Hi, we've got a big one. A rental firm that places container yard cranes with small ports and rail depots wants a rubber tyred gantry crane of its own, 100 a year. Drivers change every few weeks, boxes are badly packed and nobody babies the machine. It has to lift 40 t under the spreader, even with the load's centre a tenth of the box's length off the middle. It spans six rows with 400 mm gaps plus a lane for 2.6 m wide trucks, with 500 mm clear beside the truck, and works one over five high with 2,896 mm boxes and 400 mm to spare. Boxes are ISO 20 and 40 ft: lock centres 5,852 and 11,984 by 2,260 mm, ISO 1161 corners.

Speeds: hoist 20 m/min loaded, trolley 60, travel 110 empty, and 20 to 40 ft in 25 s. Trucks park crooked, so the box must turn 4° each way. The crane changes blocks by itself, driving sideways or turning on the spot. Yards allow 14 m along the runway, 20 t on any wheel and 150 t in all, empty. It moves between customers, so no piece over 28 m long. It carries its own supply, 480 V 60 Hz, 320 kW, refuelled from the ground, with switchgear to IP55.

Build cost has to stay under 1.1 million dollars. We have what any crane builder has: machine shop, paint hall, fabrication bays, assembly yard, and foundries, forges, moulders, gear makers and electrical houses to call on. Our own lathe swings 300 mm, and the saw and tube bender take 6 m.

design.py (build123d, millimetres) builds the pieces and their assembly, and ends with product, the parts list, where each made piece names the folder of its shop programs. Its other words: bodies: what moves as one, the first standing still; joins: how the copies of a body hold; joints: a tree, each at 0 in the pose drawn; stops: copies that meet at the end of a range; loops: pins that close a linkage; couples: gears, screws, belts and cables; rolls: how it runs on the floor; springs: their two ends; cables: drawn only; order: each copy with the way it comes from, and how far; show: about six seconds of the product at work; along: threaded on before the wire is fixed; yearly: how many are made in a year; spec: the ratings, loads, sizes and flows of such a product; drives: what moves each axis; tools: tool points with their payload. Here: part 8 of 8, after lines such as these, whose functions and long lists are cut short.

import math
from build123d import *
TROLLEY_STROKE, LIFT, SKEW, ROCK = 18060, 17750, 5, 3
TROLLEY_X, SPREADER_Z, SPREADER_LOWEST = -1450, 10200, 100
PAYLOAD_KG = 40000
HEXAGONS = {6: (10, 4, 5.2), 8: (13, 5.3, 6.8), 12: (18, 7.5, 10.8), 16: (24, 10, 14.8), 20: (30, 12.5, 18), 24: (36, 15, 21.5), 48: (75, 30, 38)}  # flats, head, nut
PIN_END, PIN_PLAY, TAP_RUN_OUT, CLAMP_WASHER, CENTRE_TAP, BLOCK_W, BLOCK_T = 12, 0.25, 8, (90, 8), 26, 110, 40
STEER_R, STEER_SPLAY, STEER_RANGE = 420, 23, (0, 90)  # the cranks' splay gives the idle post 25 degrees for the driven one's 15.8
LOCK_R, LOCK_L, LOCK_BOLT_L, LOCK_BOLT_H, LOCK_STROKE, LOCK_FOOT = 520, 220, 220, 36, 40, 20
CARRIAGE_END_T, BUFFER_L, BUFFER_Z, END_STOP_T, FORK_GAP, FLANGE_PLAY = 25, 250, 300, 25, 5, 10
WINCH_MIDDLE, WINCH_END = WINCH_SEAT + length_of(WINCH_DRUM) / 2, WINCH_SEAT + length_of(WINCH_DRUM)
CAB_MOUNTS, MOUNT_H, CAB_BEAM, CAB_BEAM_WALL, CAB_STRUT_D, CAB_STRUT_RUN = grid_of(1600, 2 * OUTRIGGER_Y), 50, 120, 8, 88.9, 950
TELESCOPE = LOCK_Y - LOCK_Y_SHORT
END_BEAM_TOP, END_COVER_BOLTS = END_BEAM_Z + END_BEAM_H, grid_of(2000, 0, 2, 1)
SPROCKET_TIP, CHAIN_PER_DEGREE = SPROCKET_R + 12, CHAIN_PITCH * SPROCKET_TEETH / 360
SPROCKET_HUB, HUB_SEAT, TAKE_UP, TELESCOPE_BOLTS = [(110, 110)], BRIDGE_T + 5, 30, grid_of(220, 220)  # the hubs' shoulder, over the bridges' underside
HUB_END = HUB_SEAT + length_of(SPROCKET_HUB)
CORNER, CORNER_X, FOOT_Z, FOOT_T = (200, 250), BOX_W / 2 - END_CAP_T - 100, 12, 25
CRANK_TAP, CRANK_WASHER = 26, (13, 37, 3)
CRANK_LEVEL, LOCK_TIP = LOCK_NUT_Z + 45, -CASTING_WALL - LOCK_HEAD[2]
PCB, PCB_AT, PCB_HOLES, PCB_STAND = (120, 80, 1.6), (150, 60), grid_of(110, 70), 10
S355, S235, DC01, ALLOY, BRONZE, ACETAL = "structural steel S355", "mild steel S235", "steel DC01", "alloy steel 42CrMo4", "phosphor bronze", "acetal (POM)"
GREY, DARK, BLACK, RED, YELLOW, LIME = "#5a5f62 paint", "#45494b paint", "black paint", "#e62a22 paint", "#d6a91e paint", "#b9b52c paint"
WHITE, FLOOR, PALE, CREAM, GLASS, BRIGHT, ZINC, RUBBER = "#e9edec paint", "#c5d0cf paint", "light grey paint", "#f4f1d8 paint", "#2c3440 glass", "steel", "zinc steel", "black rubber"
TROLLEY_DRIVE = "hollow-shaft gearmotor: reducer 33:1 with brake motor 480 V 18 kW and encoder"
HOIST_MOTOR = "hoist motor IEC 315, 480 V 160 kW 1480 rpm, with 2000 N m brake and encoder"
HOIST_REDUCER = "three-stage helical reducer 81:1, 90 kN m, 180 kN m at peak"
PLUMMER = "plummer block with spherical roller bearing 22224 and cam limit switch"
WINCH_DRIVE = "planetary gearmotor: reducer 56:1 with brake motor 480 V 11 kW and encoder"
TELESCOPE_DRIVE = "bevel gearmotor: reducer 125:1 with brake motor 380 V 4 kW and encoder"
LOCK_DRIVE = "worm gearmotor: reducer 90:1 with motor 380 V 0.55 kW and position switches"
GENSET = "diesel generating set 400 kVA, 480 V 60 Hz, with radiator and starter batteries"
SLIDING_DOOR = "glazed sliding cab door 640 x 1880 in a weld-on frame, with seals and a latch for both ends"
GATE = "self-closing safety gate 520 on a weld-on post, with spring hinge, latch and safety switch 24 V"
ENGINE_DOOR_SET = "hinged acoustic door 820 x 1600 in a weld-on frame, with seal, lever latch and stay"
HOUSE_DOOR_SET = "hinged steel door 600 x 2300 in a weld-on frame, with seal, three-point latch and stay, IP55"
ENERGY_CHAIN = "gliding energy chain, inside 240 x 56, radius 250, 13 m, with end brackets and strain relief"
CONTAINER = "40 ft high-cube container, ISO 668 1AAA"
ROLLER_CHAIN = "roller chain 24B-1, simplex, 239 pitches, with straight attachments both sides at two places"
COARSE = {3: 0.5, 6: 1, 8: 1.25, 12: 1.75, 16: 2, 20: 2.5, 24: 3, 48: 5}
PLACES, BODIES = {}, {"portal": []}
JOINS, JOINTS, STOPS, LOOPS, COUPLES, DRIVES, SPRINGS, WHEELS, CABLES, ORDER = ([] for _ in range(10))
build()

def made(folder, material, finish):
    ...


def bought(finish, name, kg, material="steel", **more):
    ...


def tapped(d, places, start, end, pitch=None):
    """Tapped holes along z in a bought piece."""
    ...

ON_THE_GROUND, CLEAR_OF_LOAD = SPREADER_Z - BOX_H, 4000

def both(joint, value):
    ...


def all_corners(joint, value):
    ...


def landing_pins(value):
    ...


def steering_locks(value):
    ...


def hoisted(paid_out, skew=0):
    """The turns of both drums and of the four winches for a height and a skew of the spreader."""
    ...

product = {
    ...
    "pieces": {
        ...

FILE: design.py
        "Lower leg diaphragm": made("lower_leg_diaphragm", S355, GREY),
        "Upper leg diaphragm": made("upper_leg_diaphragm", S355, GREY),
        "Lifting lug": made("lifting_lug", S355, GREY),
        "Gusset": made("gusset", S355, GREY),
        "Gusset backing": made("gusset_backing", S355, GREY),
        "Brace tongue": made("brace_tongue", S355, GREY),
        "Brace cap": made("brace_cap", S355, GREY),
        "Strut tube": made("strut_tube", S355, GREY),
        "Diagonal tube": made("diagonal_tube", S355, GREY),
        "Cable duct": made("cable_duct", S355, DARK),
        "Duct foot": made("duct_foot", S355, WHITE),
        "Girder flange": made("girder_flange", S355, GREY),
        "Girder web": made("girder_web", S355, GREY),
        "Web stiffener": made("web_stiffener", S355, GREY),
        "Girder diaphragm": made("girder_diaphragm", S355, GREY),
        "Girder end": made("girder_end", S355, GREY),
        "Rail bearer": made("rail_bearer", S355, GREY),
        "Guide rail": made("guide_rail", S355, "#8d9294 paint"),
        "Free rail": made("free_rail", S355, "#8d9294 paint"),
        "End stop": made("end_stop", S355, GREY),
        "End stop rib": made("end_stop_rib", S355, GREY),
        "Limit vane": made("limit_vane", S355, GREY),
        "Chain trough": made("chain_trough", S355, GREY),
        "Glide bridge": made("glide_bridge", S355, GREY),
        "Chain anchor": made("chain_anchor", S355, GREY),
        "Tow plate": made("tow_plate", S355, RED),
        "Energy chain bend": bought("black plastic", ENERGY_CHAIN, 55, "nylon PA66"),
        "Energy chain end": bought("black plastic", ENERGY_CHAIN, 2, "nylon PA66"),
        "Walkway": made("walkway", S355, FLOOR),
        "Gangway": made("gangway", S355, FLOOR),
        "Stack panel": made("stack_panel", S355, FLOOR),
        "Tower landing": made("tower_landing", S355, FLOOR),
        "Long landing": made("long_landing", S355, FLOOR),
        "Short landing": made("short_landing", S355, FLOOR),
        "Doubler": made("doubler", S355, GREY),
        "Walkway bracket": made("walkway_bracket", S355, WHITE),
        "Service bracket": made("service_bracket", S355, GREY),
        "Tower arm": made("tower_arm", S355, WHITE),
        "Tower bearer": made("tower_bearer", S355, WHITE),
        "Short bearer": made("short_bearer", S355, WHITE),
        "First stringer": made("first_stringer", S355, WHITE),
        "Flight stringer": made("flight_stringer", S355, WHITE),
        "Steps stringer": made("steps_stringer", S355, WHITE),
        "Tread": made("tread", S355, FLOOR),
        "Stanchion": made("stanchion", S355, WHITE),
        "Stair post": made("stair_post", S355, WHITE),
        "Short rail loop": made("short_rail_loop", S355, WHITE),
        "End rail loop": made("end_rail_loop", S355, WHITE),
        "Middle rail loop": made("middle_rail_loop", S355, WHITE),
        "Long rail loop": made("long_rail_loop", S355, WHITE),
        "Stair rail bow": made("stair_rail_bow", S355, WHITE),
        "Walkway rail bow": made("walkway_rail_bow", S355, WHITE),
        "Long rail bow": made("long_rail_bow", S355, WHITE),
        "Ladder stile": made("ladder_stile", S355, WHITE),
        "Cab ladder stile": made("cab_ladder_stile", S355, WHITE),
        "Ladder rung": made("ladder_rung", S355, WHITE),
        "Ladder stay": made("ladder_stay", S355, WHITE),
        "Cage hoop": made("cage_hoop", S355, WHITE),
        "Cage strap": made("cage_strap", S355, WHITE),
        "Gate post": bought(WHITE, GATE, 7),
        "Gate leaf": bought(WHITE, GATE, 4),
        "Lamp plate": made("lamp_plate", S355, WHITE),
        "Floodlight": bought("#f4f6f7 paint", "LED floodlight 230 V 400 W, IP66", 18, "aluminium A380"),
        "Anemometer": bought(WHITE, "ultrasonic anemometer 24 V on a 1.8 m mast", 7, "aluminium 6061-T6"),
        "Tapped block": made("tapped_block", S355, GREY),
        "Generator floor": made("generator_floor", S355, RED),
        "Generator roof": made("generator_roof", S355, RED),
        "Generator lintel": made("generator_lintel", S355, RED),
        "Generator end": made("generator_end", S355, RED),
        "Generator intake": made("generator_intake", S355, RED),
        "Generator side": made("generator_side", S355, RED),
        "Generator front": made("generator_front", S355, RED),
        "Generator door": made("generator_door", S355, RED),
        "Engine door frame": bought(RED, ENGINE_DOOR_SET, 12),
        "Engine door": bought(RED, ENGINE_DOOR_SET, 22),
        "Genset skid": bought(BLACK, GENSET, 330),
        "Diesel engine": bought("#3d6b45 paint", GENSET, 1330, "cast iron"),
        "Alternator": bought("#2f4f7f paint", GENSET, 1020),
        "Radiator": bought(BLACK, GENSET, 190, "aluminium 3003-H14"),
        "Fuel tank": bought("#6d7274 paint", "diesel tank 500 l, steel, flat, with vent, overfill valve and stop cock", 210),
        "Fuel filler": bought(BRIGHT, "dry-break fuel coupling DN25 with check valve and dust cap", 1.8, "aluminium 6061-T6"),
        "Tank strap": made("tank_strap", S355, GREY),
        "Exhaust run": made("exhaust_run", S235, WHITE),
        "Exhaust elbow": made("exhaust_elbow", S235, WHITE),
        "Exhaust pipe": made("exhaust_pipe", S235, WHITE),
        "Exhaust stay": made("exhaust_stay", S355, WHITE),
        "Exhaust collar": made("exhaust_collar", S355, WHITE),
        "Silencer": bought(WHITE, "exhaust silencer DN150, 30 dB, weld ends", 70, "mild steel S235"),
        "Exhaust lagging": bought(WHITE, "exhaust lagging DN150, 25 mm, wrap-round glass fibre jacket with sealed skin and lacing wire, 7 m", 24, "glass fibre cloth"),
        "Condensate trap": bought(WHITE, "exhaust condensate trap DN150 with drain, weld ends", 14, S235),
        "Rain cap": bought(DARK, "exhaust rain cap DN150, weld end", 3, S235),
        "House bearer": made("house_bearer", S355, GREY),
        "House floor": made("house_floor", S355, RED),
        "House shell": made("house_shell", S355, RED),
        "House skirt": made("house_skirt", S355, RED),
        "House gable": made("house_gable", S355, RED),
        "Drip strip": made("drip_strip", S355, RED),
        "Roof seam": made("roof_seam", S355, RED),
        "Sill guard": made("sill_guard", S355, WHITE),
        "House front": made("house_front", S355, RED),
        "House door": bought(RED, HOUSE_DOOR_SET, 24),
        "House door frame": bought(RED, HOUSE_DOOR_SET, 14),
        "Air conditioner": bought(PALE, "wall air conditioner 380 V, 8 kW of cooling, with duct seals, IP55", 110),
        "Mounting plate": made("mounting_plate", S355, WHITE),
        "Main breaker": bought(PALE, "main breaker 500 A 480 V with line contactor", 45),
        "Rectifier": bought(PALE, "rectifier 480 V to 650 V DC, 600 A", 120),
        "Hoist inverter": bought(PALE, "inverter 650 V DC, 200 kW, 370 A, with safe torque off and brake output", 115),
        "Gantry inverter": bought(PALE, "inverter 650 V DC, 45 kW, 90 A, with safe torque off and brake output", 45),
        "Trolley inverter": bought(PALE, "inverter 650 V DC, 45 kW, 90 A, with safe torque off and brake output", 35),
        "Brake chopper": bought(PALE, "brake chopper 650 V DC, 250 kW", 60),
        "Bus feeder": bought(PALE, "fuse switch 650 V DC, 160 A, two poles", 8),
        "Brake resistor": bought(ZINC, "outdoor brake resistor 650 V DC, 250 kW for 45 s in 180, steel grids in a louvred case", 260),
        "Transformer": bought(DARK, "auxiliary transformer 480 V to 380 V and 230 V, 30 kVA", 150),
        "Power supply": bought(PALE, "power supply 230 V to 24 V, 40 A", 3),
        "Controller": bought(PALE, "PLC 24 V with fieldbus master", 3),
        "Safety relay": bought("yellow plastic", "safety relay 24 V, two channels", 0.6, "PC"),
        "Sill cabinet": bought(CREAM, "outdoor cabinet 650 V DC with two 45 kW gantry inverters, ground controls, 24 V converter and remote I/O, IP55", 270),
        "Carriage web": made("carriage_web", S355, RED),
        "Carriage top": made("carriage_top", S355, RED),
        "Carriage floor": made("carriage_floor", S355, RED),
        "Carriage end": made("carriage_end", S355, RED),
        "Switch pad": made("switch_pad", S355, RED),
        "Buffer": bought(RUBBER, "cellular crane buffer 250 x 250, 12 kJ, with stud M24", 9, threads=[{"male": True, "d": 24, "pitch": 3, "from": [0, 0, 0], "to": [0, 0, -CARRIAGE_END_T]}]),
        "Magnetic switch": bought("yellow plastic", "magnetic safety switch 24 V for a steel target at 25 mm, 2 NC, IP67", 0.5, "PC"),
        "Axle housing": made("axle_housing", S355, RED),
        "Bearing retainer": made("bearing_retainer", S355, RED),
        "Axle bearing inner": bought(BRIGHT, "sealed spherical roller bearing 22220, 100 x 180 x 46", 3),
        "Axle bearing outer": bought(BRIGHT, "sealed spherical roller bearing 22220, 100 x 180 x 46", 2),
        "Trolley wheel": bought(BRIGHT, "crane wheel 500 DIN 15093, double flanged, tread 120, forged 42CrMo4", 160),
        "Idle axle": made("idle_axle", ALLOY, ZINC),
        "Drive axle": made("drive_axle", ALLOY, ZINC),
        "Axle key": bought(BRIGHT, "parallel key DIN6885 A 25 x 14 x 160, steel C45", 0.43),
        "Trolley gearmotor": bought(DARK, TROLLEY_DRIVE, 330),
        "Hollow shaft": bought(BRIGHT, TROLLEY_DRIVE, 45),
        "Cross beam web": made("cross_beam_web", S355, RED),
        "Cross beam floor": made("cross_beam_floor", S355, RED),
        "Cross beam top": made("cross_beam_top", S355, RED),
        "Cross beam end": made("cross_beam_end", S355, RED),
        "Cross beam diaphragm": made("cross_beam_diaphragm", S355, RED),
        "Deck beam": made("deck_beam", S355, RED),
        "End girder": made("end_girder", S355, RED),
        "Knee plate": made("knee_plate", S355, RED),
        "Deck": made("deck", S355, RED),
        "Outrigger": made("outrigger", S355, RED),
        "Cable outlet": bought(PALE, "terminal box 600 V, 36 ways, with a strain-relief gland for 36 mm, 2 kN, IP66", 1.6, "aluminium A380"),
        "Cabinet pad": made("cabinet_pad", S355, RED),
        "Trolley cabinet": bought(CREAM, "outdoor cabinet 650 V DC with four 11 kW winch inverters, brake contactors and remote I/O, IP55", 520),
        "Drum shell": made("drum_shell", S355, DARK),
        "Grooved sleeve": bought(DARK, "weld-on grooved drum sleeve, bore 780, for 26 mm rope at pitch 29, one of a left- and right-hand pair", 180, S355),
        "Drum drive disc": made("drum_drive_disc", S355, DARK),
        "Drum end disc": made("drum_end_disc", S355, DARK),
        "Drum inner disc": made("drum_inner_disc", S355, DARK),
        "Drum ring": made("drum_ring", S355, DARK),
        "Drum stub": made("drum_stub", S355, DARK),
        "Rope winding": bought(DARK, "wire rope 26 mm, 6x36 IWRC, 1960 grade, 62 m", 175),
        "Rope clamp": bought(DARK, "two-groove drum clamp for 26 mm rope, bolt M20", 1.3),
        "Barrel coupling": bought(DARK, "drum barrel coupling 180 kN m, 150 kN radial, bore 220 with keyway", 170),
        "Pedestal": made("pedestal", S355, DARK),
        "Shim pack": bought(BRIGHT, "slotted alignment shims 100 x 100, pack of 5 mm in leaves from 0.05", 0.32, "stainless steel 304"),
        "Plummer block": bought(DARK, PLUMMER, 75),
        "Plummer bearing": bought(BRIGHT, PLUMMER, 9),
        "Hoist reducer": bought(DARK, HOIST_REDUCER, 820, "cast iron"),
        "Reducer output": bought(BRIGHT, HOIST_REDUCER, 520),
        "Reducer third shaft": bought(BRIGHT, HOIST_REDUCER, 150),
        "Reducer second shaft": bought(BRIGHT, HOIST_REDUCER, 55),
        "Reducer input": bought(BRIGHT, HOIST_REDUCER, 25),
        "Hoist coupling": bought(DARK, "flexible jaw coupling 2400 N m, bores 80 with keyways", 42),
        "Coupling guard": made("coupling_guard", S355, DARK),
        "Hoist motor": bought(DARK, HOIST_MOTOR, 720, "cast iron"),
        "Hoist rotor": bought(BRIGHT, HOIST_MOTOR, 340),
        "Hoist brake": bought(DARK, HOIST_MOTOR, 110),
        "Motor base": made("motor_base", S355, DARK),
        "Anchor lug": made("anchor_lug", S355, RED),
        "Wedge socket": bought(DARK, "open wedge socket for 26 mm rope, EN 13411-6", 14),
        "Load pin": bought(BRIGHT, "load measuring pin 50 mm with M48 end, 150 kN, 4-20 mA", 2.4, threads=[{"male": True, "d": 48, "pitch": COARSE[48], "from": [0, 0, -36], "to": [0, 0, -85]}]),
        "Winch base": made("winch_base", S355, RED),
        "Winch gearmotor": bought(DARK, WINCH_DRIVE, 190),
        "Winch shaft": bought(BRIGHT, WINCH_DRIVE, 28, threads=tapped(16, [(0, 0)], WINCH_END - 0.5, WINCH_END - CENTRE_TAP)),
        "Winch drum": made("winch_drum", S355, DARK),
        "Winch flange": made("winch_flange", S355, DARK),
        "Winch winding": bought(DARK, "wire rope 14 mm, 6x36 IWRC, 1960 grade, 26 m, with thimble and shackle", 22),
        "Winch rope clamp": bought(DARK, "rope end clamp for 14 mm rope, two bolts M12", 0.5),
        "Cab strut": made("cab_strut", S355, RED),
        "Cab post": made("cab_post", S355, RED),
        "Cab beam": made("cab_beam", S355, RED),
        "Roof tie": made("roof_tie", S355, RED),
        "Hanger arm": made("hanger_arm", S355, WHITE),
        "Hanger": made("hanger", S355, WHITE),
        "Hanger tie": made("hanger_tie", S355, WHITE),
        "Landing bearer": made("landing_bearer", S355, WHITE),
        "Large grommet": bought(RUBBER, "push-in cable grommet for a 160 mm hole", 0.05, "rubber EPDM"),
        "Middle grommet": bought(RUBBER, "push-in cable grommet for a 80 mm hole", 0.035, "rubber EPDM"),
        "Small grommet": bought(RUBBER, "push-in cable grommet for a 40 mm hole", 0.015, "rubber EPDM"),
        "Cab mount": bought(RUBBER, "fail-safe rubber mount 100 x 50, two tapped holes M16, 8 kN in tension", 1.4, threads=tapped(16, [(0, 0)], 0, 22) + tapped(16, [(0, 0)], MOUNT_H, MOUNT_H - 22)),
        "Cab roof": made("cab_roof", S355, RED),
        "Cab end": made("cab_end", S355, RED),
        "Cab side": made("cab_side", S355, RED),
        "Cab door side": made("cab_door_side", S355, RED),
        "Cab door frame": bought(RED, SLIDING_DOOR, 22),
        "Cab door": bought(GLASS, SLIDING_DOOR, 36, "glass"),
        "Cab floor": made("cab_floor", S355, RED),
        "End window": bought(GLASS, "tinted safety glass 1440 x 1480 x 8", 42, "glass"),
        "Side window": bought(GLASS, "tinted safety glass 1040 x 1480 x 8", 30, "glass"),
        "Quarter window": bought(GLASS, "tinted safety glass 620 x 1480 x 8", 18, "glass"),
        "Floor window": bought(GLASS, "laminated floor glass 640 x 1040 x 24", 40, "glass"),
        "Driver seat": bought(BLACK, "crane driver's seat on a sprung column", 45),
        "Console": bought(PALE, "crane console 24 V with joystick, screen and stop button", 22),
        "Head beam": made("head_beam", S355, RED),
        "Head end beam": made("head_end_beam", S355, RED),
        "Head cross member": made("head_cross_member", S355, RED),
        "Head lug": made("head_lug", S355, RED),
        "Head gusset": made("head_gusset", S355, RED),
        "Head end cap": made("head_end_cap", S355, RED),
        "Head floor": made("head_floor", S355, RED),
        "Head rail": made("head_rail", S355, RED),
        "Large cheek": made("large_cheek", S355, RED),
        "Rope guard": made("rope_guard", S355, RED),
        "Large sheave": bought(DARK, "rope sheave for 26 mm rope on a sealed roller bearing, bore 80", 125),
        "Sheave bearing": bought(BRIGHT, "rope sheave for 26 mm rope on a sealed roller bearing, bore 80", 8),
        "Sheave pin": made("sheave_pin", ALLOY, ZINC),
        "Stay eye": made("stay_eye", S355, RED),
        "Basket ring": made("basket_ring", S355, RED),
        "Basket hood": made("basket_hood", DC01, RED),
        "Spreader cable": bought(RUBBER, "basket cable 36 x 2.5 mm2, 36 mm, 600 V, with aramid strain core; its lowest 1.4 m", 3.5, "rubber CR"),
        "Junction panel": made("junction_panel", S355, RED),
        "Junction hood": bought(RED, "steel enclosure hood 460 x 420 x 200 with gasket and cable entry frame, IP66", 7),
        "Remote IO": bought(PALE, "fieldbus remote I/O 24 V with four reversing motor starters 380 V 9 A", 2, "PC"),
        "Interlock board": made("interlock_board", "FR4", "green paint"),
        "Board standoff": bought("brass", "hexagon standoff M3 x 10, male and female", 0.002, "brass C360", threads=[{"male": True, "d": 3, "pitch": 0.5, "from": [0, 0, 0], "to": [0, 0, -6]}, *tapped(3, [(0, 0)], PCB_STAND, 3)]),
        "Board screw": {"bought": "ISO7045 M3x6"},
        "Headblock pin": made("headblock_pin", ALLOY, ZINC),
        "Frame beam": made("frame_beam", S355, RED),
        "Lane bar": made("lane_bar", S355, RED),
        "Frame saddle": made("frame_saddle", S355, RED),
        "Frame rib": made("frame_rib", S355, RED),
        "Mouth plate": made("mouth_plate", S355, RED),
        "Frame lug": made("frame_lug", S355, RED),
        "Drive bridge": made("drive_bridge", S355, RED),
        "Idler bridge": made("idler_bridge", S355, RED),
        "Telescopic flange": made("telescopic_flange", S355, RED),
        "Telescopic top": made("telescopic_top", S355, RED),
        "Telescopic web": made("telescopic_web", S355, RED),
        "Slide pad": made("slide_pad", ACETAL, "white plastic"),
        "Beam tie": made("beam_tie", S355, RED),
        "Beam cap": made("beam_cap", S355, RED),
        "Drive rod": made("drive_rod", S355, RED),
        "Chain dog": made("chain_dog", S355, RED),
        "Chain": bought("blackened steel", ROLLER_CHAIN, 40),
        "Attachment links": bought("blackened steel", ROLLER_CHAIN, 1.8),
        "Sprocket": made("sprocket", S355, DARK),
        "Drive hub": made("drive_hub", S355, DARK),
        "Idler hub": made("idler_hub", S355, DARK),
        "Idler pin": made("idler_pin", S355, RED),
        "Idler bush": made("idler_bush", BRONZE, "bronze"),
        "Telescope gearmotor": bought(DARK, TELESCOPE_DRIVE, 150, threads=tapped(20, TELESCOPE_BOLTS, 0, 30)),
        "Telescope shaft": bought(BRIGHT, TELESCOPE_DRIVE, 22, threads=tapped(16, [(0, 0)], 0.5 - HUB_END, CENTRE_TAP - HUB_END)),
        "Clamp washer": made("clamp_washer", S355, ZINC),
        "End beam": made("end_beam", S355, YELLOW),
        "End beam cap": made("end_beam_cap", S355, YELLOW),
        "End beam rib": made("end_beam_rib", S355, YELLOW),
        "Cover post": made("cover_post", S355, YELLOW),
        "End cover": made("end_cover", S355, YELLOW),
        "Corner housing": made("corner_housing", S355, YELLOW),
        "Corner foot": made("corner_foot", S355, YELLOW),
        "Float bush": bought(RUBBER, "bonded rubber-metal bush 70 x 95 x 25", 0.3, "rubber NR"),
        "Lock sleeve": made("lock_sleeve", S355, YELLOW),
        "Lock horn": made("lock_horn", S355, YELLOW),
        "Corner guide": made("corner_guide", S355, RED),
        "Twistlock": made("twistlock", ALLOY, ZINC),
        "Load cell": bought("red paint", "ring load cell 150 kN on a spherical thrust seat", 1.7),
        "Twistlock nut": bought(BRIGHT, "prevailing torque nut M48 x 3, grade 10", 0.9, threads=tapped(48, [(0, 0)], 0, HEXAGONS[48][2], 3)),
        "Lock crank": made("lock_crank", S355, ZINC),
        "Crank washer": bought(ZINC, "large washer ISO7093 M12", 0.02),
        "Lock bar": made("lock_bar", S355, YELLOW),
        "Crank pin": made("crank_pin", ALLOY, ZINC),
        "Lock gearmotor": bought(YELLOW, LOCK_DRIVE, 24),
        "Lock shaft": bought(BRIGHT, LOCK_DRIVE, 3, threads=tapped(12, [(0, 0)], CRANK_LEVEL + 0.5 - END_BEAM_TOP, CRANK_LEVEL + CRANK_TAP - END_BEAM_TOP)),
        "Landing pin": made("landing_pin", ALLOY, ZINC),
        "Landing collar": made("landing_collar", S355, ZINC),
        "Pin guide": made("pin_guide", S355, YELLOW),
        "Landing spring": made("landing_spring", "spring steel", "blackened steel"),
        "Landing switch": bought("brass", "inductive proximity switch M18, 24 V PNP, 8 mm", 0.15, "brass C360", threads=[{"male": True, "d": 18, "pitch": 1, "from": [0, 0, 0], "to": [0, 0, -30]}]),

        "Container": bought("#4b4f51 paint", CONTAINER, 3860, prop=True),
        "Door bar": bought(ZINC, CONTAINER, 10, prop=True),
        "Bolt M6x10": {"bought": "ISO4017 M6x10", "finish": ZINC},
        "Bolt M6x12": {"bought": "ISO4017 M6x12", "finish": ZINC},
        "Bolt M8x12": {"bought": "ISO4017 M8x12", "finish": ZINC},
        "Bolt M8x16": {"bought": "ISO4017 M8x16", "finish": ZINC},
        "Bolt M8x20": {"bought": "ISO4017 M8x20", "finish": ZINC},
        "Bolt M8x25": {"bought": "ISO4017 M8x25", "finish": ZINC},
        "Bolt M8x30": {"bought": "ISO4017 M8x30", "finish": ZINC},
        "Bolt M12x20": {"bought": "ISO4017 M12x20", "finish": ZINC},
        "Bolt M12x25": {"bought": "ISO4017 M12x25", "finish": ZINC},
        "Bolt M12x30": {"bought": "ISO4017 M12x30", "finish": ZINC},
        "Bolt M12x35": {"bought": "ISO4017 M12x35", "finish": ZINC},
        "Bolt M12x55": {"bought": "ISO4017 M12x55", "finish": ZINC},
        "Bolt M16x16": {"bought": "ISO4017 M16x16", "finish": ZINC},
        "Bolt M16x25": {"bought": "ISO4017 M16x25", "finish": ZINC},
        "Bolt M16x30": {"bought": "ISO4017 M16x30", "finish": ZINC},
        "Bolt M16x40": {"bought": "ISO4017 M16x40", "finish": ZINC},
        "Bolt M16x50": {"bought": "ISO4017 M16x50", "finish": ZINC},
        "Bolt M16x55": {"bought": "ISO4017 M16x55", "finish": ZINC},
        "Bolt M20x45": {"bought": "ISO4017 M20x45", "finish": ZINC},
        "Bolt M20x80": {"bought": "ISO4017 M20x80", "finish": ZINC},
        "Bolt M20x90": {"bought": "ISO4017 M20x90", "finish": ZINC},
        "Bolt M24x45": {"bought": "ISO4017 M24x45", "finish": ZINC},
        "Bolt M24x60": {"bought": "ISO4017 M24x60", "finish": ZINC},
        "Bolt M24x70": {"bought": "ISO4017 M24x70", "finish": ZINC},
        "Bolt M24x80": {"bought": "ISO4017 M24x80", "finish": ZINC},
        "Bolt M24x100": {"bought": "ISO4017 M24x100", "finish": ZINC},
        "Nut M12": {"bought": "ISO4032 M12", "finish": ZINC},
        "Nut M16": {"bought": "ISO4032 M16", "finish": ZINC},
        "Nut M20": {"bought": "ISO4032 M20", "finish": ZINC},
        "Nut M24": {"bought": "ISO4032 M24", "finish": ZINC},
        "Brace bolt": bought(ZINC, "structural bolt M48 x 90, grade 10.9", 2.4, threads=[{"male": True, "d": 48, "pitch": COARSE[48], "from": [0, 0, 0], "to": [0, 0, -90]}]),
        "Nut M48": bought(ZINC, "structural nut M48, grade 10", 0.9, threads=tapped(48, [(0, 0)], 0, HEXAGONS[48][2])),
    },
    "bodies": BODIES, "joins": JOINS, "joints": JOINTS, "stops": STOPS, "loops": LOOPS, "couples": COUPLES, "springs": SPRINGS, "drives": DRIVES,
    "rolls": {"along": [0, 1, 0], "wheels": WHEELS},
    "tools": [{"on": "Frame beam-1", "at": [TROLLEY_X, 0, SPREADER_Z], "payload_kg": PAYLOAD_KG}],
    # Rails: 480 V 60 Hz 480 A from the alternator, through the main breaker and its line contactor (60 mm cable);
    #   650 V DC 600 A from the rectifier to five inverters and the brake chopper (red and black bus cables), whose resistor hangs outdoors,
    #   and through two 160 A bus feeders to the sill cabinet (120 A) and the trolley cabinet (80 A), 2 x 50 mm2 and earth each;
    #   380 V and 230 V, 30 kVA, from the transformer, for spreader, cab, air conditioner and ten floodlights; 24 V 40 A from the power supply.
    # The alternator's star point is earthed on its own bolt, and each power cable's earth core earths what it feeds.
    # Among the cables stand also the eight ropes, the energy chain's side bands, two filling hoses and two twin fuel lines
    # Each motor cable also holds the cores of that motor's brake, thermistor and encoder:
    #   two hoist motors, 235 A each: a hoist inverter each, 4 x 95 mm2, by the far right leg, the energy chain and the trolley cabinet;
    #   two trolley motors, 28 A each: the trolley inverter, 4 x 25 mm2, the same way;
    #   four travel motors, 54 A each: a gantry inverter each, 4 x 35 mm2, two in the house and two in the sill cabinet;
    #   four winch motors, 17 A each: the inverters in the trolley cabinet, 4 x 4 mm2;
    #   telescope and two lock motors, 8 and 2 A: the starters of the remote I/O, fed by the basket cable.
    # Inputs and outputs of the controller: steering locks and obstacle sensors by each bogie's control cable; load pins, limit switches of drums
    #   and trolley, gate switches, consoles and anemometer by their own;
    #   load cells and landing switches by each arm's cable, the switches through the interlock board, whose contact switches 24 V starter coils.
    # Stop buttons at four corners, on the house, on the deck and in both consoles go to the safety relay, which drops the line
    #   contactor and the inverters' torque, so that all brakes fall in. An open gate stops trolley and gantry.
    "cables": CABLES,
    "order": ORDER,
    "show": [
        {"move": {"roll": 3000, **hoisted(-4000)}, "seconds": 1.2},
        {"move": {"trolley": 9500, **hoisted(-4000, SKEW)}, "seconds": 1.2},
        {"move": {**hoisted(ON_THE_GROUND), **landing_pins(FOOT_Z)}, "seconds": 1.3},
        {"move": {**both("twistlocks", 90), "skew": 0, **landing_pins(FOOT_Z)}, "seconds": 0.3},
        {"move": {**hoisted(ON_THE_GROUND - CLEAR_OF_LOAD), "release": CLEAR_OF_LOAD, **landing_pins(0), **steering_locks(LOCK_STROKE)}, "seconds": 0.8},
        {"move": {"telescope": -TELESCOPE / CHAIN_PER_DEGREE, **all_corners("steering", STEER_RANGE[1])}, "seconds": 1.4},
        {"move": steering_locks(0), "seconds": 0.3},
    ],
    "spec": {
        "grams": 134.9e6,  # an estimate of 131 t for the crane, and the empty container
        "volts": 480, "watts": 320000,
        "ip": 55,  # of the electrical house and the cabinets; generator housing and brake resistor are ventilated
        "loads": [{"on": f"Twistlock-{k}", "newtons": PAYLOAD_KG * 9.81 / 4, "way": [0, 0, -1]} for k in range(1, 5)],
    },
}
